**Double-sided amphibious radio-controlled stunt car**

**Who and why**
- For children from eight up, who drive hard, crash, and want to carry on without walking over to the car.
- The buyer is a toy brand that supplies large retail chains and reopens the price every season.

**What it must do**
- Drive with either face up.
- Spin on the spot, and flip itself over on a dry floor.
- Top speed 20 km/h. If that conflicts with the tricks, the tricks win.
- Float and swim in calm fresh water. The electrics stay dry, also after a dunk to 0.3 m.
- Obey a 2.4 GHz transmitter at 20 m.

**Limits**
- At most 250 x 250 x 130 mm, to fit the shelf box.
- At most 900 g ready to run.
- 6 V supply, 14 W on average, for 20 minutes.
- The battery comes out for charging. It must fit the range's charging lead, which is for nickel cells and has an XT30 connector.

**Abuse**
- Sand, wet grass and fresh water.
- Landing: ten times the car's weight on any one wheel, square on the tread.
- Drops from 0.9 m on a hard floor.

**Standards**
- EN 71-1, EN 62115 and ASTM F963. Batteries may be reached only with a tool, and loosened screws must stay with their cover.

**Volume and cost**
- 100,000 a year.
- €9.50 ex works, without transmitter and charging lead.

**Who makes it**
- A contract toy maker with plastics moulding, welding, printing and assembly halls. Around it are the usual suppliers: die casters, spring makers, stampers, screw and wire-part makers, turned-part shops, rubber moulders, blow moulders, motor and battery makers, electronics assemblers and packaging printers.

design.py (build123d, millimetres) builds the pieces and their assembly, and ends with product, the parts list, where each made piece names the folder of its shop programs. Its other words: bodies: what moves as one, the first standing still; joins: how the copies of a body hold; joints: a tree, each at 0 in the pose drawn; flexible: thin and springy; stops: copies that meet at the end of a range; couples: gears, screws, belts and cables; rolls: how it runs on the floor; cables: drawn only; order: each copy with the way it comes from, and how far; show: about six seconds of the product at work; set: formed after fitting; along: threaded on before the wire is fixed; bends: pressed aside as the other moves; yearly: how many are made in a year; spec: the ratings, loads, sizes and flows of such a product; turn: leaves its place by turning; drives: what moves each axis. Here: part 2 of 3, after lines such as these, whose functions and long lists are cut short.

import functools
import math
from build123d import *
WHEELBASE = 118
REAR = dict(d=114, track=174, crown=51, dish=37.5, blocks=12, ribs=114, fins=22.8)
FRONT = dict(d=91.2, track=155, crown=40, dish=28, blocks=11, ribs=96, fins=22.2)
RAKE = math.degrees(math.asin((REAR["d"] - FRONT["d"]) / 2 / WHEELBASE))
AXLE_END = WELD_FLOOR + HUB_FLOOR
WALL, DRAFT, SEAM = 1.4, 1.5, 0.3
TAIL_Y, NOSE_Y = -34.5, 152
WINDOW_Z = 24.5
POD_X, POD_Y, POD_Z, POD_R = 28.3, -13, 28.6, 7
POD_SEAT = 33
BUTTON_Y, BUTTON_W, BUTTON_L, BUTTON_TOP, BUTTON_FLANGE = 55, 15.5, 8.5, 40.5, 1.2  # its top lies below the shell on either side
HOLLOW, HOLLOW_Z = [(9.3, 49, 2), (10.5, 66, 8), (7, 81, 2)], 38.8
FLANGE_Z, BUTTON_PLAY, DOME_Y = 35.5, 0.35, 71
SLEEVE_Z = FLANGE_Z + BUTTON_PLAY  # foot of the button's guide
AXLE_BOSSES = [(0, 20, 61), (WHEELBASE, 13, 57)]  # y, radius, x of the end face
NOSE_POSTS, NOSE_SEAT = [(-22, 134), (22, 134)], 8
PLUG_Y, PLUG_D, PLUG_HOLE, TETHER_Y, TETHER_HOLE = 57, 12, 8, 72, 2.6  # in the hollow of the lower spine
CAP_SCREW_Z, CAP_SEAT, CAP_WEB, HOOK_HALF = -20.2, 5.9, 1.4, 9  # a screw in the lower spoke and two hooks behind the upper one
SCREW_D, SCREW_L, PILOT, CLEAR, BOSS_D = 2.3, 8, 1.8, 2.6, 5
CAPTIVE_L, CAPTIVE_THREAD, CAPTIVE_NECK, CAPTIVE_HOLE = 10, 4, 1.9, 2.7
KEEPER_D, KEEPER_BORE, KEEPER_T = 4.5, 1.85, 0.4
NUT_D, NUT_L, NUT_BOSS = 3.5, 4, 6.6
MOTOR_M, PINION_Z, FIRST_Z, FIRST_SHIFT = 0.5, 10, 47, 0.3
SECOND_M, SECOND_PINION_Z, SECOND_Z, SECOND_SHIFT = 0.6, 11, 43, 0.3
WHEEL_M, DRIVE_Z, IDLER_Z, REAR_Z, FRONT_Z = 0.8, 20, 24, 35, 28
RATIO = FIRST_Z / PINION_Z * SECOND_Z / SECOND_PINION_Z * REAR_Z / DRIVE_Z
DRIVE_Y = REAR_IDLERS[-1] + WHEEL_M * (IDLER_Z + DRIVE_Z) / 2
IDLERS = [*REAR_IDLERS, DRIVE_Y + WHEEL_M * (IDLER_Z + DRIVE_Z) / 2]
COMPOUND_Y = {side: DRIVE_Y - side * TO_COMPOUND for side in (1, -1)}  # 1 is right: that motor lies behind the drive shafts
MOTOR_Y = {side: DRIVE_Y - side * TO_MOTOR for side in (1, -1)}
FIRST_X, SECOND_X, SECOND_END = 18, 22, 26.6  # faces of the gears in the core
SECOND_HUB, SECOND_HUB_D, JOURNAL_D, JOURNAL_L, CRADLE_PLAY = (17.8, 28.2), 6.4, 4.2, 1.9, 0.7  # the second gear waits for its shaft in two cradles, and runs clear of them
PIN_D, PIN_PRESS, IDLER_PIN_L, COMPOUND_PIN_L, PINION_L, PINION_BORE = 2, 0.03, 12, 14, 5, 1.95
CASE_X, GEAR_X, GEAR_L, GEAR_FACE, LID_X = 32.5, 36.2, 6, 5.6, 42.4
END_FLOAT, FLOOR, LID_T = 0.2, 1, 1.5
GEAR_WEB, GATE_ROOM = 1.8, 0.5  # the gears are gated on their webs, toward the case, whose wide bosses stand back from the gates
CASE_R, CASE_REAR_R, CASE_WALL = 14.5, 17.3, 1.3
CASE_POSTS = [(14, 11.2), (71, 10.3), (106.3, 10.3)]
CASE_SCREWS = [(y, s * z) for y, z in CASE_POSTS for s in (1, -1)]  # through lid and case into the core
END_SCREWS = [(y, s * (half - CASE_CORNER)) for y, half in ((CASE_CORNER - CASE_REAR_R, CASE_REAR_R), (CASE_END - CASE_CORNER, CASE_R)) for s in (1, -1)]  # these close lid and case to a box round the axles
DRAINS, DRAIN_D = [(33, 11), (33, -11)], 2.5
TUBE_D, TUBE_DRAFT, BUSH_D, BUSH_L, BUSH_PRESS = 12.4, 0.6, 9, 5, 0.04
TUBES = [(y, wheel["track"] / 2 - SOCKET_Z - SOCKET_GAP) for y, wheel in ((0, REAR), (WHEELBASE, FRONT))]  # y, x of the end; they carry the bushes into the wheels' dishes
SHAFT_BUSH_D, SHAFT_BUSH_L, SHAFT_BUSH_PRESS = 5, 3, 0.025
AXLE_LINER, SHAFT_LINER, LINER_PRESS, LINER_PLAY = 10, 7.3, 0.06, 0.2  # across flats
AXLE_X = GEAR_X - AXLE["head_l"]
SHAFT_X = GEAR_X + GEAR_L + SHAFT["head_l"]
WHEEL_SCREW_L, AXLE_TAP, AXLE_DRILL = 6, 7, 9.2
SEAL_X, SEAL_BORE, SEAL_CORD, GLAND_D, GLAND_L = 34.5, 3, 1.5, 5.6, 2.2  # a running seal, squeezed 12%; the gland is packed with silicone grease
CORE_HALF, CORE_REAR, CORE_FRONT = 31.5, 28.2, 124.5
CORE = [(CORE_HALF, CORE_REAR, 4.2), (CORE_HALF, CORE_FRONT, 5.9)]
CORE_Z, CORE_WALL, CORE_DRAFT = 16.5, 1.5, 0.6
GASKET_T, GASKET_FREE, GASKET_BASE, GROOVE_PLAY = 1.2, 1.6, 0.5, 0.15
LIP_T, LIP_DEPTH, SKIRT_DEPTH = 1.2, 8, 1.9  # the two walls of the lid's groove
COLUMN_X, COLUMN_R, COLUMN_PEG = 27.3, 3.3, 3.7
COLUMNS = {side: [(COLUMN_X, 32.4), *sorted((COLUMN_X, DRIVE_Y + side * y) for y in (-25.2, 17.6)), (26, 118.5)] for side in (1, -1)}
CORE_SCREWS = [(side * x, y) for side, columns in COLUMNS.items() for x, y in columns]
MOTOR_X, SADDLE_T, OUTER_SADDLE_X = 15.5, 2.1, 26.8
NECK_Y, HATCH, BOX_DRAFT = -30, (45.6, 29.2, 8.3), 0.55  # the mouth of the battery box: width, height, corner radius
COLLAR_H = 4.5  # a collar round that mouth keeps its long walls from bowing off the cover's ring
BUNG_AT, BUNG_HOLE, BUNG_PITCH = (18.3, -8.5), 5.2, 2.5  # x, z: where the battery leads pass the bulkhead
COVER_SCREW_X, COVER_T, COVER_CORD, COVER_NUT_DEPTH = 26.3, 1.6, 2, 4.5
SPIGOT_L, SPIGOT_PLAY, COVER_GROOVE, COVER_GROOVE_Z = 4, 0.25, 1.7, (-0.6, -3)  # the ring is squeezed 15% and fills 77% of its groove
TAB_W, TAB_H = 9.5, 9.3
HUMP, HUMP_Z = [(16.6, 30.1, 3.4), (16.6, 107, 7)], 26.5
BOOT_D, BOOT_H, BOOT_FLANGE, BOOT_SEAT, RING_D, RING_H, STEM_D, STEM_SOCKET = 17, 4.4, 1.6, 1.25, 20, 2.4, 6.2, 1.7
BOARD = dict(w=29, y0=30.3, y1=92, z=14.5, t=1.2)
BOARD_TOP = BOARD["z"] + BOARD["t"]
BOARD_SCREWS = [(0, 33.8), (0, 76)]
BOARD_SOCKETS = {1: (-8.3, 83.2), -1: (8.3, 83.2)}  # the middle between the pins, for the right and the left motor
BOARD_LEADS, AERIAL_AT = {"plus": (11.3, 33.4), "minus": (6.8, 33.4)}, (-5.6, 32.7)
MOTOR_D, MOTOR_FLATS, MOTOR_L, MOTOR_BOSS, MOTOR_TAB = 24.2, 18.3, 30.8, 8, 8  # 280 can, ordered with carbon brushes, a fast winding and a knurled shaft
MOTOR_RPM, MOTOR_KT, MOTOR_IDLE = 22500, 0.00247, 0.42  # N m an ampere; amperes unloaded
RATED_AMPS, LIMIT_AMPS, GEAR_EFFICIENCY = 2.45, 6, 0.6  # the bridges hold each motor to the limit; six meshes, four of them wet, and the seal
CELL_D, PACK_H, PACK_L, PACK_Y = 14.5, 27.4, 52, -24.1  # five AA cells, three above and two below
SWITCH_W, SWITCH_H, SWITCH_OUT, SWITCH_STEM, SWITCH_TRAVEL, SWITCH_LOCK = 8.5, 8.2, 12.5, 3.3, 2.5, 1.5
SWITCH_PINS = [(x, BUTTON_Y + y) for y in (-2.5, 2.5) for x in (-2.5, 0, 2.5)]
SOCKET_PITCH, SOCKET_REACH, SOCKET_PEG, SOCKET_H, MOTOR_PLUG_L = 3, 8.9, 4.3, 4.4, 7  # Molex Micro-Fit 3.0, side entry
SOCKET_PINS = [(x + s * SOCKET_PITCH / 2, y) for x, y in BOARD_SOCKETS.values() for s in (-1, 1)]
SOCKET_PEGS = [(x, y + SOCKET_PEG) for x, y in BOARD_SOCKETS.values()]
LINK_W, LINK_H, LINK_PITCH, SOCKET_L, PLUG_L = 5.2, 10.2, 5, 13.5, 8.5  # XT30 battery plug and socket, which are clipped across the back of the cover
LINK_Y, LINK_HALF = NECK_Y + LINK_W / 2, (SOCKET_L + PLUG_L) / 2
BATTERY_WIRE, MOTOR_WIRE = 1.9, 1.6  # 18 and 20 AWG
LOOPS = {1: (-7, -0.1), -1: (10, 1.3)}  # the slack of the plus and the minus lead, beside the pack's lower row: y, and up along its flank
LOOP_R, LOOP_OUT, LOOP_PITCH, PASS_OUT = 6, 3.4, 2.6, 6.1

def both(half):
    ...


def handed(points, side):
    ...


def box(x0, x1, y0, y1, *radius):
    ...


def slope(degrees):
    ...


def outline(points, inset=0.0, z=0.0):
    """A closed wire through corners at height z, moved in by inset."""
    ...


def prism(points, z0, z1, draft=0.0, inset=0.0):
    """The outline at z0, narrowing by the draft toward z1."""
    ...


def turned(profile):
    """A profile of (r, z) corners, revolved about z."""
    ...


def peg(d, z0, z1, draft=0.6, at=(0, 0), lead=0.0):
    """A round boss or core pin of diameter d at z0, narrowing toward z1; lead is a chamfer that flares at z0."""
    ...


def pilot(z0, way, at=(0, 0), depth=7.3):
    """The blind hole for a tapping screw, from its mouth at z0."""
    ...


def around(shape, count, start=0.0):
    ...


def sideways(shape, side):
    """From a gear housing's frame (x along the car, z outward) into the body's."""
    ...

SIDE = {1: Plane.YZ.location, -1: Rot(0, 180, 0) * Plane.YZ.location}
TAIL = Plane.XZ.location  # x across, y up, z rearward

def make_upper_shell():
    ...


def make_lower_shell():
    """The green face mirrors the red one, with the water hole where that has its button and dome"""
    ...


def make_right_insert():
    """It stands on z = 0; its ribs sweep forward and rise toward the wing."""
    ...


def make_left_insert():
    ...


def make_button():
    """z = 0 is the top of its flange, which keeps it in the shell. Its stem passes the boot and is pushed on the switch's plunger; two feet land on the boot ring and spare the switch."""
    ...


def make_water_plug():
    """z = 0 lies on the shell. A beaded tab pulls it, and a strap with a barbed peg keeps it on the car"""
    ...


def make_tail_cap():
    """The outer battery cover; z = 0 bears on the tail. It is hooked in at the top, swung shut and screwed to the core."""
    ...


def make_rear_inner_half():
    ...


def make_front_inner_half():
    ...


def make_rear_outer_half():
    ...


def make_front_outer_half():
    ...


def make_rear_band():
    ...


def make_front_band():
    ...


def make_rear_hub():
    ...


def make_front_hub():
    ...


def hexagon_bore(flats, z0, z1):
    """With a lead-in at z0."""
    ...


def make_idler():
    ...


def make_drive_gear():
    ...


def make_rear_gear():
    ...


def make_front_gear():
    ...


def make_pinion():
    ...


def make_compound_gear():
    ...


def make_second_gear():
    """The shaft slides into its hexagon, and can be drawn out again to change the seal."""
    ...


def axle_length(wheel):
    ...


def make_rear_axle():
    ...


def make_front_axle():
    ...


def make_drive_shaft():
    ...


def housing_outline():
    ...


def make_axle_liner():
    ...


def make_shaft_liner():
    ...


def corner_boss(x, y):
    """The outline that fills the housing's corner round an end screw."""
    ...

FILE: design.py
def make_gear_case():
    plate, seat, top, cup = 1.4, GEAR_X - END_FLOAT - CASE_X, LID_X - CASE_X, SEAL_X - CASE_X
    low = seat - GATE_ROOM
    with BuildPart() as case:
        add(prism(housing_outline(), top, 0, 0.6))
        add(prism(housing_outline(), top, plate, 0.6, CASE_WALL), mode=Mode.SUBTRACT)
        add([*[peg(5.2, 1, seat, 1, (y, 0)) for y in IDLERS], *[peg(AXLE_LINER + 4.6, 1, low, 1, (y, 0)) for y in (0, WHEELBASE)], peg(11.6, 1, low, 1, (DRIVE_Y, 0)), peg(6.8, 1, seat, 1, (DRIVE_Y, 0)),
             *[prism(corner_boss(*at), top, 1, -0.55) for at in END_SCREWS]])
        add([*[peg(PIN_D - PIN_PRESS, seat, FLOOR, 0, (y, 0), 0.3) for y in IDLERS], *[hexagon_bore(AXLE_LINER - LINER_PRESS, low, FLOOR).translate((y, 0, 0)) for y in (0, WHEELBASE)],
             peg(8.8, 0, cup, 1, (DRIVE_Y, 0), 0.3) + peg(SEAL_BORE + 0.6, 0, 5, 0, (DRIVE_Y, 0)),  # the cup that keeps the shaft ring and its grease in, and grit out
             *[peg(BOSS_D + 0.2, 0, 2, 0, at) for at in CASE_SCREWS], *[pilot(top, -1, at) for at in END_SCREWS], *[peg(DRAIN_D, 0, 2, 0, at) for at in DRAINS]], mode=Mode.SUBTRACT)
    return case.part


def make_gear_lid():
    """z = 0 bears on the case. The gussets of the bearing tubes run out to the seats in the shells."""
    pin_end, head_end = CASE_X + FLOOR + IDLER_PIN_L + 0.1 - LID_X, SHAFT_X + END_FLOAT - LID_X
    tubes = [((y, 0), end - LID_X) for y, end in TUBES]
    gussets = [g.translate((y, 0, 0)) for y, r, end in AXLE_BOSSES
               for g in around(prism([(5.3, 1), (min(r - 2, 14), 1), (5.3, end - WALL - LID_X)], -1, 1).moved(TAIL) & prism(box(0, 15, -0.7, 0.7), 0, 20, 0.6), 4)]
    grip = (BUSH_D - BUSH_PRESS) / 2
    bush_seat = turned([(0, 0), (grip + 0.45, 0), (grip + 0.07, -0.4), (grip, -2.2), (grip, -BUSH_L), (0, -BUSH_L)])
    with BuildPart() as lid:
        add(prism(housing_outline(), 0, LID_T + 1.6, 1))
        add(prism(housing_outline(), LID_T + 1.6, LID_T, 1, 1.1), mode=Mode.SUBTRACT)
        add([*[peg(4.8, 1, pin_end + FLOOR, 1, (y, 0)) for y in IDLERS], peg(SHAFT_LINER + 3.7, 1, head_end + 1.2, 1, (DRIVE_Y, 0)), *[peg(TUBE_D, end, 1, -TUBE_DRAFT, at) for at, end in tubes], *gussets])
        add([*[peg(PIN_D + 0.06, 0, pin_end, 0, (y, 0), 0.3) for y in IDLERS], hexagon_bore(SHAFT_LINER - LINER_PRESS, 0, head_end).translate((DRIVE_Y, 0, 0)),
             *[bush_seat.translate((*at, end)) + peg(8, end - BUSH_L, LID_T, 0.7, at) + peg(5.6, 0, 2, 0, at, 0.4) for at, end in tubes],
             *[peg(CLEAR, 0, 2, 0, at) for at in CASE_SCREWS + END_SCREWS]], mode=Mode.SUBTRACT)
    return lid.part


# ---------------------------------------------------------------- sealed core
def hatch_outline():
    w, h, r = HATCH
    return box(-w / 2, w / 2, -h / 2, h / 2, r)


def room_outline():
    """The wall of the dry room, which passes inside the columns of the lid's screws."""
    wall, r, bend, flanks = CORE_HALF - CORE_WALL, COLUMN_R, 1.7, []
    for side, ((x0, y0), *between, (x1, y1)) in COLUMNS.items():
        flank = [(x0 - r, CORE_REAR + CORE_WALL, bend), (x0 - r, y0 + r, r - 0.1), (wall, y0 + r, bend)]
        for x, y in between:
            flank += [(wall, y - r, bend), (x - r, y - r, r - 0.1), (x - r, y + r, r - 0.1), (wall, y + r, bend)]
        flanks.append(handed([*flank, (wall, y1 - r, bend), (x1 - r, y1 - r, r - 0.1), (x1 - r, CORE_FRONT - CORE_WALL, bend)], side))
    return flanks[0] + flanks[1][::-1]


def saddles(root):
    """The ribs, from their root to z = 0, that hold the motors' bosses and shut in the compound gears' pins. A boss's play lies toward the gear."""
    ribs = []
    for side in (1, -1):
        motor, pin, face, back = MOTOR_Y[side], COMPOUND_Y[side], MOTOR_X - 0.05, MOTOR_X - MOTOR_L + 0.05
        plans = [box(face, face + SADDLE_T, motor - side * 6.5, pin + side * 2.8), box(back - SADDLE_T, back, motor - 6, motor + 6)]
        plans.append(box(OUTER_SADDLE_X, 30.2 if root < 0 else 29.3, pin - 2.1, pin + 2.1))
        if root < 0:  # the stop at the pin's inner end
            plans.append(box(face - 1.4, face + 0.5, motor + side * (MOTOR_D / 2 + 0.3), pin + side * 2.8))
        seats = [sideways(peg(MOTOR_BOSS + 0.1, -20, 20, 0, (motor + side * 0.05, 0)), side), sideways(peg(PIN_D + 0.06, face, face + COMPOUND_PIN_L + 0.2, 0, (pin, 0)), side)]
        ribs += [prism(handed(plan, side), root, 0, 0.55) - seats for plan in plans]
    return ribs


def cradles(floor, side):
    """A second gear's two cradles, and the pad on the wall that is the shoulder of the shaft's bush."""
    inner, outer = SECOND_HUB[0] - END_FLOAT, SECOND_HUB[1] + END_FLOAT
    rib = lambda x0, x1, y0, y1, top: prism(handed(box(x0, x1, DRIVE_Y + y0, DRIVE_Y + y1), side), top, floor, -0.55)
    seat = lambda d: sideways(peg(d + CRADLE_PLAY, 10, outer + 1, 0, (DRIVE_Y, 0)), side)
    return [rib(inner - 1.3, inner, -3.6, 3.6, 0) - seat(JOURNAL_D), rib(outer, CORE_HALF - 1, -3.6, 3.6, 3.6),
            *[rib(OUTER_SADDLE_X, outer + 0.5, s * 1.8, s * 2.9, 0) - seat(SECOND_HUB_D) for s in (1, -1)]]


def core_room():
    return prism(room_outline(), CORE_Z, CORE_WALL - CORE_Z, CORE_DRAFT)


def battery_box(wall=0.0):
    """The room for the pack, a tube that ends on the bulkhead; with a wall, its outside, whose flanks are drafted from half height."""
    w, h, r = HATCH
    section = both([(w / 2, -h / 2, r), (w / 2 + 0.2, 0), (w / 2, h / 2, r)]) if wall else hatch_outline()
    return prism(section, -NECK_Y, -CORE_REAR - wall / 2, BOX_DRAFT, -wall).moved(TAIL)


def box_fittings():
    """What the battery box carries: the collar of its mouth, the posts of the shells, the webs on which the gear housings bear, and the bosses of the covers' nuts."""
    r, top, (post_y, post_z) = NUT_BOSS / 2, POD_SEAT - WALL, CASE_POSTS[0]
    keel = prism([(-r - 0.2, -CORE_Z + 1.5), (-r, CAP_SCREW_Z - r, r - 0.1), (r, CAP_SCREW_Z - r, r - 0.1), (r + 0.2, -CORE_Z + 1.5)], -NECK_Y, -NECK_Y - 2.4).moved(TAIL)
    gusset = sideways(prism([(NECK_Y + 2, -CORE_Z + 1.5), (NECK_Y + 2, CAP_SCREW_Z - r + 0.5), (NECK_Y + 14, -CORE_Z + 1.5)], -1, 1), 1) & prism(box(-0.7, 0.7, NECK_Y, 0), -CORE_Z + 2, -30, 0.55)
    blade = [(NECK_Y - 1, -25), (NECK_Y + CORE_WALL, -25), (NECK_Y + CORE_WALL + 0.3, 0), (NECK_Y + CORE_WALL, 25), (NECK_Y - 1, 25)]  # drafted from half height
    collar = battery_box(CORE_WALL + COLLAR_H) & sideways(prism(blade, -CORE_HALF, CORE_HALF), 1)
    parts = [collar, keel, gusset, peg(NUT_BOSS - 0.2, -TAIL_Y, -NECK_Y, -0.6, (0, CAP_SCREW_Z)).moved(TAIL)]
    for side in (1, -1):
        boss = [(22, -r), (COVER_SCREW_X + r, -r, r - 0.3), (COVER_SCREW_X + r + 0.05, 0), (COVER_SCREW_X + r, r, r - 0.3), (22, r)]
        web = prism(handed([(17, -14), (POD_X - 1.5, -24), (POD_X - 1.5, 24), (17, 14)], side), -POD_Y - 1, -POD_Y + 1).moved(TAIL)
        pod_post = turned([(0, -top), (BOSS_D / 2 - 0.1, -top), (BOSS_D / 2 - 0.1 + top * slope(0.55), 0), (BOSS_D / 2 - 0.1, top), (0, top)]).rotate(Axis.Z, 90)
        parts += [prism(handed(boss, side), -NECK_Y, -NECK_Y - COVER_NUT_DEPTH - NUT_L - 2.7).moved(TAIL), pod_post.translate((side * POD_X, POD_Y, 0)),
                  *[web & prism(box(-40, 40, POD_Y - 0.8, POD_Y + 0.8), 0, way * 25, 0.55) for way in (1, -1)],
                  sideways(prism(box(post_y - 0.7, post_y + 0.7, 1.6 - post_z, post_z - 1.6), CASE_X, 20, -0.55), side)]
    return parts


def make_core_tub():
    """The dry room, and behind its bulkhead the battery box, which opens only to the tail."""
    floor = CORE_WALL - CORE_Z - 0.3
    rib = lambda x0, x1, y0, y1, top: prism(box(x0, x1, y0, y1), floor, top, 0.55)
    bush_foot = SEAL_X - GLAND_L - SHAFT_BUSH_L
    gland = [peg(GLAND_D, SEAL_X, SEAL_X - GLAND_L, 0, (DRIVE_Y, 0), 0.3), peg(SHAFT_BUSH_D - SHAFT_BUSH_PRESS, SEAL_X - GLAND_L, bush_foot, 0, (DRIVE_Y, 0), 0.2), peg(3.5, bush_foot, SECOND_HUB[1], 0, (DRIVE_Y, 0))]
    bulkhead = sideways(prism([(CORE_REAR, CORE_Z), (CORE_REAR - 0.2, 0), (CORE_REAR + 1, 0), (CORE_REAR + 1, CORE_Z)], -26, 26), 1)  # drafted upward over the box
    nuts = [*[peg(d, -NECK_Y, -NECK_Y - depth, draft, (x, 0)) for x in (-COVER_SCREW_X, COVER_SCREW_X)
              for d, depth, draft in ((KEEPER_D + 0.3, KEEPER_T + 0.2, 3), (NUT_D + 0.2, COVER_NUT_DEPTH, 0.6), (NUT_D, COVER_NUT_DEPTH + NUT_L + 1.3, 0))],
            peg(NUT_D, -TAIL_Y, -TAIL_Y - NUT_L - 1.5, 0, (0, CAP_SCREW_Z), 0.2)]
    with BuildPart() as tub:
        add([prism(both(CORE), CORE_Z, -CORE_Z, CORE_DRAFT), bulkhead, battery_box(CORE_WALL), *box_fittings()])
        for side in (1, -1):  # posts and shoulders for a gear housing, and the boss of its shaft bush and ring
            add([sideways(b, side) for b in (peg(8.7, 30.5, SEAL_X, 0.6, (DRIVE_Y, 0)), *[peg(7, 30.5, CASE_X, 1, at) for at in CASE_SCREWS if at[0] > CORE_REAR], *[peg(BOSS_D - 0.2, LID_X, 30.5 if at[0] > CORE_REAR else 18, -0.6, at) for at in CASE_SCREWS])])
        add([core_room(), battery_box()], mode=Mode.SUBTRACT)
        add([*[peg(COLUMN_PEG, CORE_Z, CORE_Z + GASKET_T, 1, at) for at in CORE_SCREWS], *saddles(floor), *cradles(floor, 1), *cradles(floor, -1)])
        add([*[peg(BOSS_D, BOARD["z"], floor, -0.6, at) for at in BOARD_SCREWS], prism(box(-1.9, 1.9, CORE_REAR + 1.3, BOARD_SCREWS[0][1]), BOARD["z"], floor, -0.55),
             *[rib(s * x - 0.6, s * x + 0.6, MOTOR_Y[s] - 7, MOTOR_Y[s] + 7, -MOTOR_FLATS / 2) for s in (1, -1) for x in (10, -5)]])  # the motors' flats lie on these
        add([rib(s * (FIRST_X + PINION_L + 0.4), s * (FIRST_X + PINION_L + 2), MOTOR_Y[s] - s * 2.5, MOTOR_Y[s] + s * 5, -1.4) for s in (1, -1)])  # these keep the pinions on their shafts
        add([*[cut.moved(TAIL) for cut in (prism(hatch_outline(), -NECK_Y, -NECK_Y - 0.7, 30, -0.4), peg(BUNG_HOLE, -CORE_REAR + 1, -CORE_REAR - 3, 0, BUNG_AT), *nuts)],
             *[pilot(CORE_Z + GASKET_T, -1, at) for at in CORE_SCREWS], *[peg(4, -CORE_Z, CORE_Z - 8, 0.6, at) for at in CORE_SCREWS],
             *[pilot(BOARD["z"], -1, at, 7.6) for at in BOARD_SCREWS], *[peg(3, -CORE_Z, BOARD["z"] - 9, 0.6, at) for at in BOARD_SCREWS],
             *[pilot(way * (POD_SEAT - WALL), -way, (s * POD_X, POD_Y), 15) for s in (1, -1) for way in (1, -1)],
             *[sideways(pilot(LID_X, -1, at, 10 if at[0] > CORE_REAR else 15), s) for s in (1, -1) for at in CASE_SCREWS], *[sideways(bore, s) for s in (1, -1) for bore in gland]], mode=Mode.SUBTRACT)
    return tub.part


def make_lead_bung():
    """Drawn free; z = 0 is the dry side of the bulkhead, and +z the battery's. It grips the two leads."""
    r, through = BUNG_HOLE / 2 + 0.25, CORE_WALL + 0.25
    with BuildPart() as bung:
        add(turned([(0, -1.5), (r + 1.1, -1.5), (r + 1.1, 0), (r, 0), (r, through), (r + 0.25, through + 0.2), (r - 0.4, through + 1.8), (0, through + 1.8)]))
        add([peg(BATTERY_WIRE - 0.1, -2, through + 2, 0, (0, s * BUNG_PITCH / 2)) for s in (1, -1)], mode=Mode.SUBTRACT)
    return bung.part


def make_core_gasket():
    """40 Shore A, drawn free. Its base, on z = 0, grips in the lid's groove; the tub's rim squeezes its bead by 25% of the height, until the lid lands on the pegs."""
    grip, middle = GROOVE_PLAY + 0.02, -CORE_WALL / 2
    with BuildPart() as gasket:
        add(prism(both(CORE), 0, -GASKET_BASE, inset=-grip) - prism(room_outline(), 0, -GASKET_BASE, inset=grip))
        add(prism(room_outline(), -GASKET_BASE, -GASKET_FREE, 10, middle - 0.5) - prism(room_outline(), -GASKET_BASE, -GASKET_FREE, -10, middle + 0.5))
        add([peg(COLUMN_PEG + 0.2, 0, -GASKET_BASE, 0, at) for at in CORE_SCREWS], mode=Mode.SUBTRACT)
    return gasket.part


def hump(inset):
    with BuildPart() as form:
        add(prism(both(HUMP), CORE_Z + GASKET_T + (-1 if inset else 1), HUMP_Z - inset, 1.5, inset))
        fillet(form.faces().sort_by(Axis.Z)[-1].edges(), 3 - inset)
    return form.part


def make_core_lid():
    """A skirt and a lip make the gasket's groove. The lip runs unbroken round the screws, stiffens the spans between them, and finds the tub before the gasket does."""
    under, edge, room = CORE_Z + GASKET_T, -GROOVE_PLAY - LIP_T, room_outline()
    tip, taper = under - LIP_DEPTH, (LIP_DEPTH - 1) * slope(CORE_DRAFT)
    skirt = prism(both(CORE), under, under - SKIRT_DEPTH, 1, edge) - prism(both(CORE), under, under - SKIRT_DEPTH, -3, -GROOVE_PLAY)
    lip = prism(room, under, tip + 1, CORE_DRAFT, GROOVE_PLAY) + prism(room, tip + 1, tip, 25, GROOVE_PLAY + taper) - prism(room, under, tip, -CORE_DRAFT, -edge)
    over_board = prism(box(-BOARD["w"] / 2 - 0.4, BOARD["w"] / 2 + 0.4, CORE_REAR, CORE_REAR + 6), BOARD_TOP + 0.3, tip, -2)
    with BuildPart() as lid:
        add([prism(both(CORE), under, under + CORE_WALL, 1, edge), hump(0), peg(RING_D + 2.8, HUMP_Z - 0.5, HUMP_Z + RING_H, 1, (0, BUTTON_Y))])
        add([hump(CORE_WALL), peg(RING_D + 0.15, HUMP_Z + RING_H, HUMP_Z, 1, (0, BUTTON_Y), 0.3) + peg(12, HUMP_Z - 2, HUMP_Z + 1, 0, (0, BUTTON_Y)),
             *[peg(CLEAR, under, under + 2, 0, at) for at in CORE_SCREWS]], mode=Mode.SUBTRACT)
        add([*saddles(under + 0.3), skirt, lip - over_board])
    return lid.part


def make_boot():
    """z = 0 is its seat on the lid; the flange, and the collar that grips the button's stem, are drawn as moulded."""
    collar, low, high = STEM_D / 2 - 0.2, (BOOT_SEAT - BOOT_FLANGE) / 2, (BOOT_SEAT + BOOT_FLANGE) / 2
    with BuildPart() as boot:
        add(turned([(BOOT_D / 2, low), (BOOT_D / 2, high), (6.6, high), (6.1, 2.4, 0.8), (collar + 1.3, BOOT_H - 1.1), (collar + 1.2, BOOT_H), (collar + 0.4, BOOT_H), (collar, BOOT_H - 0.4),
                    (collar, BOOT_H - 1.7), (collar + 1.1, BOOT_H - 1.7), (5.6, 1.9, 0.5), (6.1, low)]))
    return boot.part


def make_boot_ring():
    with BuildPart() as ring:
        add(turned([(8.8, 0), (RING_D / 2, 0), (RING_D / 2 - 0.05, RING_H), (7.2, RING_H), (7.1, BOOT_SEAT), (8.8, BOOT_SEAT)]))
    return ring.part


def make_cover_ring():
    """A round cord, drawn free, and greased. It seals sideways, so that the cover carries no load from it."""
    path = outline(hatch_outline(), COVER_GROOVE / 2)
    with BuildPart() as ring:
        with BuildSketch(Plane(path @ 0, z_dir=path % 0)):
            Circle(COVER_CORD / 2)
        sweep(path=path)
    return ring.part


def make_battery_cover():
    """z = 0 bears on the mouth of the battery box. The ring stays in the spigot's groove, and a lipped tab pulls the cover off."""
    reach, high, (top, bottom), crest = NECK_Y - PACK_Y + 0.3, LINK_H / 2, COVER_GROOVE_Z, COVER_T + TAB_H
    ear = COVER_SCREW_X + 2.9
    tab = [(1.6, COVER_T), (1.55, COVER_T + 1.2), (0.8, COVER_T + 2.4), (0.8, crest - 2.4), (1.7, crest - 1.6), (1.6, crest, 0.6)]
    with BuildPart() as cover:
        add([prism(hatch_outline(), 0, COVER_T, 1, -CORE_WALL), prism(box(-ear, ear, -3.5, 3.5, 3), 0, COVER_T, 1)])
        add([prism(hatch_outline(), 0, top, inset=SPIGOT_PLAY), prism(hatch_outline(), top, bottom, inset=COVER_GROOVE), prism(hatch_outline(), bottom, -SPIGOT_L, 12, SPIGOT_PLAY)])
        add(prism(hatch_outline(), 0, -SPIGOT_L, -1, COVER_GROOVE + 1.3), mode=Mode.SUBTRACT)
        add([prism(box(-9, 9, s * (high - 0.06), s * (high + 1.4)), 0, reach + 1, 0.55) + prism(box(-9, 9, s * (high - 0.06), s * (high + 1.4)), reach + 1, reach, 15, 0.045)
             for s in (1, -1)])  # these jaws pinch the battery plug and socket, and stop the pack
        add(sideways(prism(both(tab), -TAB_W, TAB_W), 1) & prism(box(-TAB_W / 2, TAB_W / 2, -3, 3), COVER_T, crest, 1))
        add([peg(CAPTIVE_HOLE, COVER_T, 0, 0, (x, 0), 0.2) for x in (-COVER_SCREW_X, COVER_SCREW_X)], mode=Mode.SUBTRACT)
    return cover.part


def make_board():
    """The bare receiver board; x and y are the body's."""
    with BuildPart() as board:
        with BuildSketch():
            with Locations((0, (BOARD["y0"] + BOARD["y1"]) / 2)):
                Rectangle(BOARD["w"], BOARD["y1"] - BOARD["y0"])
            for d, spots in ((CLEAR + 0.1, BOARD_SCREWS), (0.9, SWITCH_PINS), (1, [*SOCKET_PINS, AERIAL_AT]), (3, SOCKET_PEGS), (1.5, BOARD_LEADS.values())):
                with Locations(*spots):
                    Circle(d / 2, mode=Mode.SUBTRACT)
        extrude(amount=BOARD["t"])
    return board.part


# ---------------------------------------------------------------- bought parts
def make_screw():
    return turned([(0, -SCREW_L), (0.25, -SCREW_L), (SCREW_D / 2, 1.84 - SCREW_L), (SCREW_D / 2, 0), (2.2, 0), (2.2, 1.1), (1.45, 1.9), (0, 1.9)]) - cross_recess(1.9)


def make_wheel_screw():
    return turned([(0, -WHEEL_SCREW_L), (0.95, -WHEEL_SCREW_L), (1.25, 0.3 - WHEEL_SCREW_L), (1.25, 0), (3.1, 0), (3.1, 0.6), (2.3, 0.6), (2.3, 1.4), (1.45, 2.3), (0, 2.3)]) - cross_recess(2.3)


def make_captive_screw():
    neck, thread = CAPTIVE_NECK / 2, CAPTIVE_THREAD - CAPTIVE_L
    return turned([(0, -CAPTIVE_L), (0.95, -CAPTIVE_L), (1.25, 0.3 - CAPTIVE_L), (1.25, thread), (neck, thread), (neck, 0), (2.5, 0), (2.5, 0.95), (1.45, 2.1), (0, 2.1)]) - cross_recess(2.1)


def make_keeper():
    return turned([(KEEPER_BORE / 2, 0), (KEEPER_D / 2, 0), (KEEPER_D / 2, -KEEPER_T), (KEEPER_BORE / 2, -KEEPER_T)])


def make_brass_nut():
    return turned([(1.25, 0), (NUT_D / 2, 0), (NUT_D / 2, -NUT_L), (1.25, -NUT_L)])


def cross_recess(top):
    return around(prism(box(-1.2, 1.2, -0.25, 0.25), top + 0.1, top - 1.1), 4)[:2]


def dowel(length):
    with BuildPart() as pin:
        Cylinder(PIN_D / 2, length, align=(Align.CENTER, Align.CENTER, Align.MIN))
        chamfer(pin.edges().filter_by(GeomType.CIRCLE), 0.2)
    return pin.part


def make_idler_pin():
    return dowel(IDLER_PIN_L)


def make_compound_pin():
    return dowel(COMPOUND_PIN_L)


def make_bush():
    with BuildPart() as bush:
        Cylinder(BUSH_D / 2, BUSH_L, align=(Align.CENTER, Align.CENTER, Align.MIN))
        Cylinder(2.5, 3 * BUSH_L, mode=Mode.SUBTRACT)
        chamfer(bush.edges().filter_by(GeomType.CIRCLE), 0.3)
    return bush.part


def make_shaft_bush():
    with BuildPart() as bush:
        Cylinder(SHAFT_BUSH_D / 2, SHAFT_BUSH_L, align=(Align.CENTER, Align.CENTER, Align.MIN))
        Cylinder(SEAL_BORE / 2 + 0.005, 3 * SHAFT_BUSH_L, mode=Mode.SUBTRACT)
        chamfer(bush.edges().filter_by(GeomType.CIRCLE), 0.2)
    return bush.part


def make_shaft_ring():
    with BuildPart() as ring:
        Torus((SEAL_BORE + SEAL_CORD) / 2, SEAL_CORD / 2)
    return ring.part


def make_motor():
    with BuildPart() as motor:
        for less, top, length in ((0, 0, MOTOR_L - 6), (1, 6 - MOTOR_L, 6)):  # the can, then its plastic end cap
            with BuildSketch(Plane.XY.offset(top)):
                Circle((MOTOR_D - less) / 2)
                Rectangle(MOTOR_D + 1, MOTOR_FLATS - less, mode=Mode.INTERSECT)
            extrude(amount=-length)
        fillet(motor.faces().sort_by(Axis.Z)[-1].edges(), 0.9)
        add([peg(MOTOR_BOSS, 0, 2, 0), peg(MOTOR_BOSS, -MOTOR_L, -MOTOR_L - 1.75, 0), *[prism(box(x - 0.2, x + 0.2, -1.2, 1.2), -MOTOR_L, -MOTOR_L - 3.5) for x in (-MOTOR_TAB, MOTOR_TAB)]])
        add(peg(2.04, -3, 2, 0), mode=Mode.SUBTRACT)
    return motor.part


def make_motor_shaft():
    return turned([(0, -2.9), (1, -2.9), (1, 9.8), (0.8, 10), (0, 10)])


def make_motor_capacitor():
    """A ceramic disc whose leads end on the motor's terminals; z = 0 is their tip."""
    with BuildPart() as capacitor:
        add(turned([(0, -2), (2.5, -2, 0.9), (2.5, 0, 0.9), (0, 0)]))
        add(sideways(peg(0.5, -MOTOR_TAB + 0.2, MOTOR_TAB - 0.2, 0, (0, -1)), 1))
        add([peg(0.5, -1.2, 1, 0, (s * (MOTOR_TAB - 0.45), 0)) for s in (1, -1)])
    return capacitor.part


def make_battery_pack():
    row = (PACK_H - CELL_D - 0.3) / 2
    with BuildPart() as pack:
        add(prism([(-CELL_D, row, 0), (CELL_D, row, 0), (CELL_D / 2, -row, 0), (-CELL_D / 2, -row, 0)], -PACK_L, 0, inset=-CELL_D / 2 - 0.15))
        chamfer(pack.faces().filter_by(Plane.XY).edges(), 0.4)
    return pack.part


def keyed_nose(width, high, length, play=0.0):
    return prism(box(-width / 2, width / 2, -high / 2, high / 2), 0, -length, inset=-play) + prism(box(-0.5, 0.5, 0, high / 2 + 0.4), 0, -length, inset=-play)


def link_outline():
    """XT30: one narrow side is square and the other chamfered, so that it mates one way only."""
    wide, high = LINK_W / 2, LINK_H / 2
    return both([(wide, -high), (wide, high - 1.4), (wide - 1.4, high)])


def make_battery_socket():
    """Its mouth is at z = 0 and faces +z, as on the motor socket."""
    return prism(link_outline(), 0, -SOCKET_L) - prism(link_outline(), 0, -6, inset=0.715)


def make_battery_plug():
    return prism(link_outline(), 0, -6, inset=0.7) + prism(link_outline(), 0, PLUG_L)


def make_motor_socket():
    foot = SOCKET_H / 2
    pins = [peg(0.64, foot, foot + 3.2, 0, (s * SOCKET_PITCH / 2, -SOCKET_REACH)).moved(TAIL) for s in (1, -1)]
    anchor = peg(2.9, foot, foot + 3, 0, (0, SOCKET_PEG - SOCKET_REACH)).moved(TAIL)
    return prism(box(-4.8, 4.8, -foot, foot), 0, -SOCKET_REACH - 1) + [*pins, anchor, prism(box(-0.7, 0.7, foot, foot + 1.2), -1, -3.5)] - keyed_nose(5.6, 2.6, 7, -0.015)


def make_motor_plug():
    return keyed_nose(5.6, 2.6, 7) + prism(box(-3.4, 3.4, -1.9, 1.9), 0, MOTOR_PLUG_L) + prism(box(-1.7, 1.7, 1.9, 4.3), 0.5, MOTOR_PLUG_L - 1)


def make_switch():
    lower = Align.CENTER, Align.CENTER, Align.MAX
    with BuildPart() as body:
        Box(SWITCH_W, SWITCH_W, SWITCH_H, align=(Align.CENTER, Align.CENTER, Align.MIN))
        chamfer(body.faces().sort_by(Axis.Z)[-1].edges(), 0.3)
        with Locations((0, 0, SWITCH_H)):
            Box(SWITCH_STEM + 0.2, SWITCH_STEM + 0.2, 3, mode=Mode.SUBTRACT)
        with Locations((0, 0, SWITCH_H - 0.75)):  # room for the stem's foot, which the lip above holds in
            Box(SWITCH_STEM + 1.2, SWITCH_STEM + 1.2, SWITCH_TRAVEL + 1, align=lower, mode=Mode.SUBTRACT)
        with Locations(*[(x, y - BUTTON_Y, 1) for x, y in SWITCH_PINS]):
            Box(0.6, 0.3, 4.5, align=lower)
    return body.part


def make_switch_stem():
    upper = Align.CENTER, Align.CENTER, Align.MIN
    with BuildPart() as stem:
        with Locations((0, 0, SWITCH_H - 1.75)):
            Box(SWITCH_STEM + 1, SWITCH_STEM + 1, 1, align=upper)
            Box(SWITCH_STEM, SWITCH_STEM, SWITCH_OUT - SWITCH_H + 1.75, align=upper)
        chamfer(stem.faces().sort_by(Axis.Z)[-1].edges(), 0.3)
    return stem.part


# ---------------------------------------------------------------- places; copy 1 is on the right, copy 2 on the left
BODY = Location((0, 0, REAR["d"] / 2), (-RAKE, 0, 0))
UNDER = BODY * Rot(0, 180, 0)  # the lower shell and what it carries
TURN_OVER = Rot(180, 0, 0)
SIDES = (1, -1)


def on_side(side, y, x, z=0.0, spin=0.0):
    return BODY * SIDE[side] * Location((y, z, x), (0, 0, spin))


def on_tail(y, x=0.0, z=0.0):
    return BODY * Pos(x, y, z) * TAIL


def pair(y, x, left_spin=0.0):
    return [on_side(side, y[side] if isinstance(y, dict) else y, x, spin=left_spin * (side < 0)) for side in SIDES]


REAR_WHEELS, FRONT_WHEELS = pair(0, REAR["track"] / 2), pair(WHEELBASE, FRONT["track"] / 2)
MOTOR_SOCKETS = [BODY * Pos(x, y + SOCKET_REACH, BOARD_TOP + SOCKET_H / 2) * Rot(0, 0, 180) * TAIL for x, y in BOARD_SOCKETS.values()]
LINK = on_side(-1, LINK_Y, LINK_HALF - PLUG_L)

if __name__ == "__main__":
    screw, right_insert, left_insert, idler, idler_pin, bush, wheel_screw = make_screw(), make_right_insert(), make_left_insert(), make_idler(), make_idler_pin(), make_bush(), make_wheel_screw()
    captive_screw, keeper, brass_nut = make_captive_screw(), make_keeper(), make_brass_nut()

    def copies(places, piece):
        return [place * piece for place in places]

    assembly = Compound(children=[
        BODY * make_core_tub(),  # Core tub-1
        on_tail(CORE_REAR + CORE_WALL + 0.25, *BUNG_AT) * make_lead_bung(),  # Lead bung-1
        *[on_tail(NECK_Y + COVER_NUT_DEPTH, side * COVER_SCREW_X) * brass_nut for side in SIDES],  # Cover nut
        on_tail(TAIL_Y, 0, CAP_SCREW_Z) * brass_nut,  # Cap nut-1
        BODY * Pos(0, 0, CORE_Z + GASKET_T) * make_core_gasket(),  # Core gasket-1
        BODY * make_core_lid(),  # Core lid-1
        *[BODY * Pos(x, y, CORE_Z + GASKET_T + CORE_WALL) * screw for x, y in CORE_SCREWS],  # Core screw
        BODY * Pos(0, BUTTON_Y, HUMP_Z) * make_boot(),  # Boot-1
        BODY * Pos(0, BUTTON_Y, HUMP_Z) * make_boot_ring(),  # Boot ring-1
        BODY * Pos(0, 0, BOARD["z"]) * make_board(),  # Receiver board-1
        *[BODY * Pos(x, y, BOARD_TOP) * screw for x, y in BOARD_SCREWS],  # Board screw
        BODY * Pos(0, BUTTON_Y, BOARD_TOP) * make_switch(),  # Switch-1
        BODY * Pos(0, BUTTON_Y, BOARD_TOP) * make_switch_stem(),  # Switch stem-1
        *copies(MOTOR_SOCKETS, make_motor_socket()),  # Motor socket
        *copies(MOTOR_SOCKETS, make_motor_plug()),  # Motor plug
        LINK * make_battery_socket(),  # Battery socket-1
        LINK * make_battery_plug(),  # Battery plug-1
        on_tail(PACK_Y) * make_battery_pack(),  # Battery pack-1
        on_tail(NECK_Y - sum(COVER_GROOVE_Z) / 2) * make_cover_ring(),  # Cover ring-1
        on_tail(NECK_Y) * make_battery_cover(),  # Battery cover-1
        *[on_tail(NECK_Y - COVER_T, side * COVER_SCREW_X) * captive_screw for side in SIDES],  # Cover screw
        *copies(pair(MOTOR_Y, MOTOR_X), make_motor()),  # Motor
        *copies(pair(MOTOR_Y, MOTOR_X), make_motor_shaft()),  # Motor shaft
        *copies(pair(MOTOR_Y, MOTOR_X - MOTOR_L - 3.5), make_motor_capacitor()),  # Motor capacitor
        *copies(pair(MOTOR_Y, FIRST_X - 0.1), make_pinion()),  # Pinion
        *copies(pair(COMPOUND_Y, FIRST_X, 180), make_compound_gear()),  # Compound gear
        *copies(pair(COMPOUND_Y, MOTOR_X + 0.05), make_compound_pin()),  # Compound pin
        *copies(pair(DRIVE_Y, SECOND_X, 180), make_second_gear()),  # Second gear
        *copies([place * TURN_OVER for place in pair(DRIVE_Y, SHAFT_X)], make_drive_shaft()),  # Drive shaft
        *copies(pair(DRIVE_Y, SEAL_X - GLAND_L - SHAFT_BUSH_L), make_shaft_bush()),  # Shaft bush
        *copies(pair(DRIVE_Y, SEAL_X - GLAND_L / 2), make_shaft_ring()),  # Shaft ring
        *copies(pair(DRIVE_Y, GEAR_X), make_drive_gear()),  # Drive gear
        *copies(pair(0, CASE_X), make_gear_case()),  # Gear case
        *copies([on_side(side, y, CASE_X + FLOOR) for side in SIDES for y in (0, WHEELBASE)], make_axle_liner()),  # Axle liner
        *[on_side(side, y, CASE_X + FLOOR) * idler_pin for side in SIDES for y in IDLERS],  # Idler pin
        *[on_side(side, y, GEAR_X, spin=half * 180 / IDLER_Z) * idler for side in SIDES for y, half in zip(IDLERS, (1, 0, 1, 1))],  # Idler
        *copies(pair(0, GEAR_X), make_rear_gear()),  # Rear gear
        *copies(pair(WHEELBASE, GEAR_X), make_front_gear()),  # Front gear
        *copies(pair(0, AXLE_X), make_rear_axle()),  # Rear axle
        *copies(pair(WHEELBASE, AXLE_X), make_front_axle()),  # Front axle
        *copies(pair(0, LID_X), make_gear_lid()),  # Gear lid
        *copies([place * TURN_OVER for place in pair(DRIVE_Y, SHAFT_X + END_FLOAT)], make_shaft_liner()),  # Shaft liner
        *[on_side(side, y, end - BUSH_L) * bush for side in SIDES for y, end in TUBES],  # Bush
        *[on_side(side, y, LID_X + LID_T, z) * screw for side in SIDES for y, z in CASE_SCREWS + END_SCREWS],  # Gear screw
        BODY * make_upper_shell(),  # Upper shell-1
        UNDER * make_lower_shell(),  # Lower shell-1
        *[face * Pos(side * POD_X, POD_Y, POD_SEAT) * screw for face in (BODY, UNDER) for side in SIDES],  # Pod screw
        *[UNDER * Pos(x, y, WALL - NOSE_SEAT) * screw for x, y in NOSE_POSTS],  # Nose screw
        BODY * Pos(0, 0, WINDOW_Z) * right_insert,  # Right red insert-1
        BODY * Pos(0, 0, WINDOW_Z) * left_insert,  # Left red insert-1
        UNDER * Pos(0, 0, WINDOW_Z) * right_insert,  # Right green insert-1
        UNDER * Pos(0, 0, WINDOW_Z) * left_insert,  # Left green insert-1
        BODY * Pos(0, BUTTON_Y, FLANGE_Z) * make_button(),  # Button-1
        UNDER * Pos(0, PLUG_Y, HOLLOW_Z) * make_water_plug(),  # Water plug-1

        on_tail(TAIL_Y) * make_tail_cap(),  # Tail cap-1
        on_tail(TAIL_Y - CAP_SEAT, 0, CAP_SCREW_Z) * captive_screw,  # Cap screw-1
        *[place * keeper for place in (*[on_tail(NECK_Y, side * COVER_SCREW_X) for side in SIDES], on_tail(TAIL_Y - KEEPER_T, 0, CAP_SCREW_Z))],  # Retaining washer
        *copies([place * TURN_OVER for place in REAR_WHEELS], make_rear_inner_half()),  # Rear inner half
        *copies(REAR_WHEELS, make_rear_outer_half()),  # Rear outer half
        *copies(REAR_WHEELS, make_rear_band()),  # Rear band
        *copies(REAR_WHEELS, make_rear_hub()),  # Rear hub
        *copies([place * TURN_OVER for place in FRONT_WHEELS], make_front_inner_half()),  # Front inner half
        *copies(FRONT_WHEELS, make_front_outer_half()),  # Front outer half
        *copies(FRONT_WHEELS, make_front_band()),  # Front band
        *copies(FRONT_WHEELS, make_front_hub()),  # Front hub
        *copies([place * Pos(0, 0, AXLE_END) for place in REAR_WHEELS + FRONT_WHEELS], wheel_screw),  # Wheel screw
    ])


# ---------------------------------------------------------------- the product
def spot(x, y, z):
    return [round(v, 3) for v in (BODY * Pos(x, y, z)).position]


def way(x, y, z):
    return [round(v, 5) for v in Vector(x, y, z).rotate(Axis.X, -RAKE)]


def names(piece, *numbers):
    return [f"{piece}-{k}" for k in numbers]


def put(what, come, travel):
    return {"put": [what] if isinstance(what, str) else what, "from": come, "travel": travel}


def group(name, first, *steps):
    return {"group": name, "steps": [{"put": first}, *steps]}


def lead(finish, d, *points):
    """A wire through (x, y, z) or (x, y, z, direction) in the body's frame."""
    return {"d": d, "finish": finish, "through": [["body", spot(*p[:3]), *[way(*v) for v in p[3:]]] for p in points]}


def beside_pack(y, out, up):
    """A point in the battery box's lower right corner, from that corner's centre: out from the pack's slanted flank, and up along it."""
    w, h, r = HATCH
    return tuple(Vector(out, y, up).rotate(Axis.Y, 30) + Vector(w / 2 - r, 0, r - h / 2))


def slack(k):
    """A battery lead lies in one loop, and passes outside the loop of the other lead."""
    (y, up), (other, _) = LOOPS[k], LOOPS[-k]
    loop = [beside_pack(y + LOOP_R * math.sin(math.radians(a)), LOOP_OUT + k * LOOP_PITCH * (a - 180) / 360, up + k * LOOP_R * math.cos(math.radians(a))) for a in range(0, 361, 60)]
    past = [beside_pack(other + s * LOOP_R, PASS_OUT, k) for s in (-1, 1)]
    return loop + past if k > 0 else past + loop


def wheel_torque(amps):
    return MOTOR_KT * (amps - MOTOR_IDLE) * RATIO * GEAR_EFFICIENCY


UP, DOWN, AHEAD, BEHIND = way(0, 0, 1), way(0, 0, -1), way(0, 1, 0), way(0, -1, 0)
bodies, joints, couples, joins, drives, wheels, cables = {"body": ["Core tub-1"]}, [], [], [], [], [], []
motor_steps, housing_steps, wheel_steps = [], [], []
for n, (side, hand) in enumerate(zip(SIDES, ("right", "left")), 1):
    out, inward, two, four = [side, 0, 0], [-side, 0, 0], (2 * n - 1, 2 * n), range(4 * n - 3, 4 * n + 1)
    idlers = {f"{hand} idler {k + 1}": (y, [f"Idler-{copy}"]) for k, (y, copy) in enumerate(zip(IDLERS, four))}
    turning = {f"{hand} {end.lower()} wheel": (y, [f"{end} {part}-{n}" for part in ("gear", "axle", "inner half", "outer half", "band", "hub")] + [f"Wheel screw-{n + k}"])
               for end, y, k in (("Rear", 0, 0), ("Front", WHEELBASE, 2))}
    turning |= idlers | {f"{hand} drive shaft": (DRIVE_Y, [f"Drive gear-{n}", f"Drive shaft-{n}", f"Second gear-{n}"]),
                         f"{hand} compound": (COMPOUND_Y[side], [f"Compound gear-{n}"]), f"{hand} rotor": (MOTOR_Y[side], [f"Pinion-{n}", f"Motor shaft-{n}"])}
    for name, (y, parts) in turning.items():
        bodies[name] = parts
        joints.append({"name": name, "type": "hinge", "on": "body", "moves": name, "at": spot(side * (GEAR_X + GEAR_L / 2 if y in (0, WHEELBASE, DRIVE_Y, *IDLERS) else FIRST_X + 2), y, 0), "axis": [-1, 0, 0]})
    meshes = [("idler 1", IDLER_Z, "rear wheel", REAR_Z), ("idler 2", IDLER_Z, "idler 1", IDLER_Z), ("idler 3", IDLER_Z, "idler 2", IDLER_Z), ("drive shaft", DRIVE_Z, "idler 3", IDLER_Z),
              ("idler 4", IDLER_Z, "drive shaft", DRIVE_Z), ("front wheel", FRONT_Z, "idler 4", IDLER_Z), ("compound", SECOND_PINION_Z, "drive shaft", SECOND_Z), ("rotor", PINION_Z, "compound", FIRST_Z)]
    for follower, z_follower, driver, z_driver in meshes:
        couples.append({"follows": f"{hand} {follower}", "drive": f"{hand} {driver}", "ratio": -z_driver / z_follower,
                        "between": [bodies[f"{hand} {follower}"][0], bodies[f"{hand} {driver}"][-1 if follower == "compound" else 0]]})
    drives.append({"joint": f"{hand} rear wheel", "by": [f"Motor-{n}", f"Motor shaft-{n}"], "rated": round(wheel_torque(RATED_AMPS), 3),
                   "peak": round(wheel_torque(LIMIT_AMPS), 3), "speed": round(6 * MOTOR_RPM / RATIO)})
    joins += [[f"Pinion-{n}", f"Motor shaft-{n}", "press"], [f"Shaft bush-{n}", "Core tub-1", "press"], [f"Shaft liner-{n}", f"Gear lid-{n}", "press"],
              [f"Motor capacitor-{n}", f"Motor-{n}", "solder"], [f"Motor socket-{n}", "Receiver board-1", "solder"], [f"Motor plug-{n}", f"Motor socket-{n}", "press"],
              *[[f"Idler pin-{k}", f"Gear case-{n}", "press"] for k in four], *[[f"{piece}-{k}", f"{seat}-{n}", "press"] for piece, seat in (("Bush", "Gear lid"), ("Axle liner", "Gear case")) for k in two]]
    motor_steps += [group(f"{hand} compound", [f"Compound gear-{n}"], put(f"Compound pin-{n}", inward, 18)),
                    group(f"{hand} motor", [f"Motor-{n}", f"Motor shaft-{n}"], put(f"Pinion-{n}", out, 12), put(f"Motor capacitor-{n}", inward, 8), put(f"@{hand} compound", out, 18), put(f"Second gear-{n}", out, 18)),
                    put(f"@{hand} motor", UP, 45),
                    put(f"Shaft bush-{n}", out, 20), put(f"Shaft ring-{n}", out, 20),
                    group(f"{hand} case", [f"Gear case-{n}"], put(names("Idler pin", *four) + names("Axle liner", *two), out, 15)), put(f"@{hand} case", out, 20),
                    group(f"{hand} shaft", [f"Drive gear-{n}"], put(f"Drive shaft-{n}", out, 25)), put(f"@{hand} shaft", out, 30)]
    housing_steps += [put(f"Idler-{k}", out, 15) for k in four]
    for end, k in (("Rear", 0), ("Front", 2)):
        part = lambda name: f"{end} {name}-{n}"
        wheels.append([f"{hand} {end.lower()} wheel", part("band")])
        joins += [[part("inner half"), part("outer half"), "weld"], [part("band"), part("inner half"), "press"]]
        housing_steps += [group(f"{hand} {end} axle", [part("axle")], put(part("gear"), out, 60)), put(f"@{hand} {end} axle", out, 20)]
        wheel_steps += [group(f"{hand} {end} wheel", [part("inner half")], put(part("outer half"), out, 15), put(part("band"), out, 35), put(part("hub"), out, 30)),
                        put(f"@{hand} {end} wheel", out, 40), put(f"Wheel screw-{n + k}", out, 40)]
    housing_steps += [group(f"{hand} lid", [f"Gear lid-{n}"], put(names("Bush", *two), out, 12), put(f"Shaft liner-{n}", inward, 8)), put(f"@{hand} lid", out, 50),
                      put(names("Gear screw", *range(10 * n - 9, 10 * n + 1)), out, 30)]

# Supply: one 6 V rail from the pack (2.4 A mean, 6 A in a spin, 12 A at most), by the keyed XT30 plug (15 A) and 18 AWG leads through the bung to the board, then through the resettable fuse F1
# and the MOSFET Q1, which the push switch turns on and off, and which so cuts both drives. U1 makes 3.3 V, 30 mA, for the controller U2 and the 2.4 GHz receiver U3 with its wire aerial,
# whose far end is free. The MOSFET bridges Q2-Q7 and Q8-Q13 (8 A) feed the right and the left motor by the Micro-Fit sockets J2 and J3 (8.5 A) and a pair of 20 AWG leads each.
# U2 reads a shunt under each bridge, chops the current at 6 A in starts and reversals, and stops a motor that stays blocked; the resettable fuses F2 and F3 back it up.
# It also reads the pack, stops the motors under 5 V and then sleeps, so that no cell is reversed. No brakes, encoders or other sensors.
# The leads of socket and plug lie in loops beside the pack, so that the cover comes out to the hand with both clipped in it. The transmitter, the charging lead and the controller's program are left out
PLUG_END, PLUG_Z, TAB_X = BOARD_SOCKETS[1][1] + SOCKET_REACH + MOTOR_PLUG_L, BOARD_TOP + SOCKET_H / 2, MOTOR_L + 3 - MOTOR_X
for k, colour, pad in ((1, "red plastic", "plus"), (-1, "black plastic", "minus")):
    pole, (bung_x, bung_z), pin = k * LINK_PITCH / 2, (BUNG_AT[0], BUNG_AT[1] + k * BUNG_PITCH / 2), k * SOCKET_PITCH / 2
    bend = [(15.7 + 1.1 * k, LINK_Y, pole - 2.2 - 0.6 * k), (17.4 + 0.9 * k, PACK_Y + 1.5, -7.6 + 1.1 * k)]  # round the pack's corner, into the room beside its lower row
    cables += [lead(colour, BATTERY_WIRE, (-LINK_HALF, LINK_Y, pole, (-1, 0, 0)), *handed(bend + slack(k), -1), (-16 - 0.9 * k, CORE_REAR - 3, -6.8 + 1.6 * k, (0.4, 1, 0.2))),
               lead(colour, BATTERY_WIRE, (LINK_HALF, LINK_Y, pole, (1, 0, 0)), *bend, *slack(k),
                    (bung_x, CORE_REAR - 3, bung_z, (0, 1, 0)), (bung_x, CORE_REAR + 3.5, bung_z, (0, 1, 0)), (20, 38.6 - 1.2 * k, -1.5), (16.5 + k, 35.2 - 0.6 * k, 7.6), (*BOARD_LEADS[pad], BOARD["z"], (0, 0, 1))),
               lead(colour, MOTOR_WIRE, (BOARD_SOCKETS[1][0] + pin, PLUG_END, PLUG_Z, (0, 1, 0)), (-5.5 + pin, 103.6, 14.3), (-3 + pin, 98.5, 10.4), (-7 + pin, 86, 7), (-11 + k, 76, 7),
                    (-17 + k, 68, 7.5), (-20.5, 59.5 + 2 * k, 7), (-TAB_X, MOTOR_Y[1] + MOTOR_TAB * k, 1.2, (0.2, -0.3, -1))),
               lead(colour, MOTOR_WIRE, (BOARD_SOCKETS[-1][0] - pin, PLUG_END, PLUG_Z, (0, 1, 0)), (11 - pin, 102.9 + 0.4 * k, 15.3 - 0.6 * k), (16.3, 101.6 + 0.6 * k, 11.6 - k), (20.3, 104.5 + 4 * k, 7),
                    (TAB_X, MOTOR_Y[-1] + MOTOR_TAB * k, 1.2, (-0.2, 0.3, -1)))]
cables.append(lead("white plastic", 0.9, (*AERIAL_AT, BOARD_TOP, (0, 0, 1)), (-8, 36, 22.3), (-12, 45, 23), (-12, 56, 23, (0, 1, 0))))

BLACK, RED, GREEN, NATURAL = "#1b1c1f plastic", "#e0262c plastic", "#4fd317 plastic", "white plastic"
MOTOR, SWITCH = f"small brushed DC motor 280, carbon brushes, 6 V, {MOTOR_RPM} rpm, {RATED_AMPS} A rated, knurled shaft", "PCB latching push switch 8.5 x 8.5, self-locking"


def made(material, finish, *pieces):
    return {name: {"folder": name.lower().replace(" ", "_"), "material": material, "finish": finish} for name in pieces}


def bought(name, material, finish, grams):
    return {"bought": name, "material": material, "finish": finish, "grams": grams}


product = {
    "name": "Double-sided amphibious RC stunt car",
    "yearly": 100000,
    "pieces": {
        **made("ABS", BLACK, "Upper shell", "Lower shell", "Tail cap", "Gear lid", "Rear outer half", "Front outer half"),
        **{name: {**made("ABS", BLACK, name)[name], "set": True} for name in ("Rear inner half", "Front inner half")},
        **made("ABS", "dark grey plastic", "Core tub", "Core lid", "Boot ring", "Battery cover", "Gear case"),
        **made("ABS", GREEN, "Rear hub", "Front hub"),
        **made("ABS", RED, "Button"),
        **{f"{hand} {colour} insert": {"folder": f"{hand.lower()}_insert", "material": "ABS", "finish": finish} for hand in ("Right", "Left") for colour, finish in (("red", RED), ("green", GREEN))},
        **made("TPE", RED, "Rear band", "Front band"),  # the rear one in a grippier grade, with a friction coefficient of at least 1.0 on a dry hard floor
        **made("silicone", "black rubber", "Water plug"),
        **made("silicone", "light grey rubber", "Core gasket", "Cover ring", "Boot", "Lead bung"),
        **made("acetal (POM)", NATURAL, "Pinion", "Compound gear", "Second gear", "Drive gear", "Idler", "Rear gear", "Front gear", "Axle liner", "Shaft liner"),
        **made("stainless steel 304", "stainless steel", "Drive shaft"),
        **{name: {**made("stainless steel 410", "stainless steel", name)[name],  # hardened after heading and tapping
                  "threads": [{"male": False, "d": 2.5, "pitch": 0.45, "from": [0, 0, axle_length(wheel)], "to": [0, 0, axle_length(wheel) - AXLE_TAP]}]}
           for name, wheel in (("Rear axle", REAR), ("Front axle", FRONT))},
        **made("FR4", "green plastic", "Receiver board"),
        **{f"{name} screw": {"bought": f"TAPPING {SCREW_D}x{SCREW_L}", "finish": "stainless steel"} for name in ("Core", "Board", "Gear", "Pod", "Nose")},
        **{f"{name} screw": {**bought(f"captive pan head screw M2.5 x {CAPTIVE_L}, cross recess, necked", "stainless steel 304", "stainless steel", 0.55),
                             "threads": [{"male": True, "d": 2.5, "pitch": 0.45, "from": [0, 0, CAPTIVE_THREAD - CAPTIVE_L], "to": [0, 0, -CAPTIVE_L]}]} for name in ("Cover", "Cap")},
        "Retaining washer": {**bought("push-on retaining washer for M2.5 captive screws, nylon", "pa66", "white plastic", 0.01), "flexible": True},
        **{f"{name} nut": {"bought": f"INSERT M2.5x{NUT_L}", "finish": "brass"} for name in ("Cover", "Cap")},
        "Wheel screw": {**bought(f"washer head screw M2.5 x {WHEEL_SCREW_L}, cross recess, with nylon locking patch", "stainless steel 304", "stainless steel", 0.55),
                        "threads": [{"male": True, "d": 2.5, "pitch": 0.45, "from": [0, 0, 0], "to": [0, 0, -WHEEL_SCREW_L]}]},
        "Idler pin": {"bought": f"ISO2338 {PIN_D}x{IDLER_PIN_L}", "finish": "stainless steel"},
        "Compound pin": {"bought": f"ISO2338 {PIN_D}x{COMPOUND_PIN_L}", "finish": "stainless steel"},
        "Shaft ring": {"bought": f"ORING {SEAL_BORE}x{SEAL_CORD}", "material": "rubber NBR"},
        "Bush": bought("sintered bronze bush 5 x 9 x 5", "sintered bronze SINT-A50, oil-soaked", "bronze", 1.45),
        "Shaft bush": bought("sintered bronze bush 3 x 5 x 3, ISO 2795 thin series", "sintered bronze SINT-A50, oil-soaked", "bronze", 0.25),
        "Motor": bought(MOTOR, "steel", "zinc steel", 41.5),
        "Motor shaft": bought(MOTOR, "steel", "steel", 0.3),
        "Motor capacitor": bought("ceramic disc capacitor 100 nF 50 V", "ceramic", "orange plastic", 0.2),
        "Switch": bought(SWITCH, "pa66", "black plastic", 0.97),
        "Switch stem": bought(SWITCH, "pom", "white plastic", 0.13),
        "Battery pack": bought("NiMH battery pack 6 V 800 mAh, five AA cells", "steel", "blue plastic", 105),
        "Battery plug": bought("XT30 connector, pack side, 2 poles, keyed, 15 A", "pa66", "yellow plastic", 0.8),
        "Battery socket": bought("XT30 connector, car side, 2 poles, keyed, 15 A", "pa66", "yellow plastic", 0.8),
        "Motor socket": bought("Molex Micro-Fit 3.0 header 43650-0200, 2 pins, keyed, 8.5 A", "pa66", "black plastic", 0.55),
        "Motor plug": bought("Molex Micro-Fit 3.0 plug 43645-0200, 2 pins, keyed, 8.5 A", "pa66", "black plastic", 0.45),
    },
    "bodies": {**bodies, "button": ["Button-1", "Switch stem-1"]},
    "joins": [*joins, ["Switch-1", "Receiver board-1", "solder"], ["Button-1", "Switch stem-1", "press"], ["Boot ring-1", "Core lid-1", "weld"], ["Water plug-1", "Lower shell-1", "snap"],
              ["Battery plug-1", "Battery socket-1", "press"], ["Lead bung-1", "Core tub-1", "press"],
              *[[nut, "Core tub-1", "press"] for nut in ("Cover nut-1", "Cover nut-2", "Cap nut-1")],  # pressed in hot
              *[[washer, screw, "press"] for washer, screw in zip(names("Retaining washer", 1, 2, 3), ("Cover screw-1", "Cover screw-2", "Cap screw-1"))],
              *[[f"{hand} {colour} insert-1", shell, "glue"] for hand in ("Right", "Left") for colour, shell in (("red", "Upper shell-1"), ("green", "Lower shell-1"))]],
    "joints": [*joints,
               {"name": "button", "type": "slide", "on": "body", "moves": "button", "at": spot(0, BUTTON_Y, SLEEVE_Z + 2), "axis": DOWN, "range": [0, SWITCH_TRAVEL]}],
    "stops": [{"joint": "button", "at": SWITCH_TRAVEL, "between": ["Button-1", "Boot ring-1"]}],
    "couples": couples,
    "bends": [["Boot-1", "Button-1"]],
    "drives": drives,
    "rolls": {"along": [0, 1, 0], "wheels": wheels},
    "cables": cables,
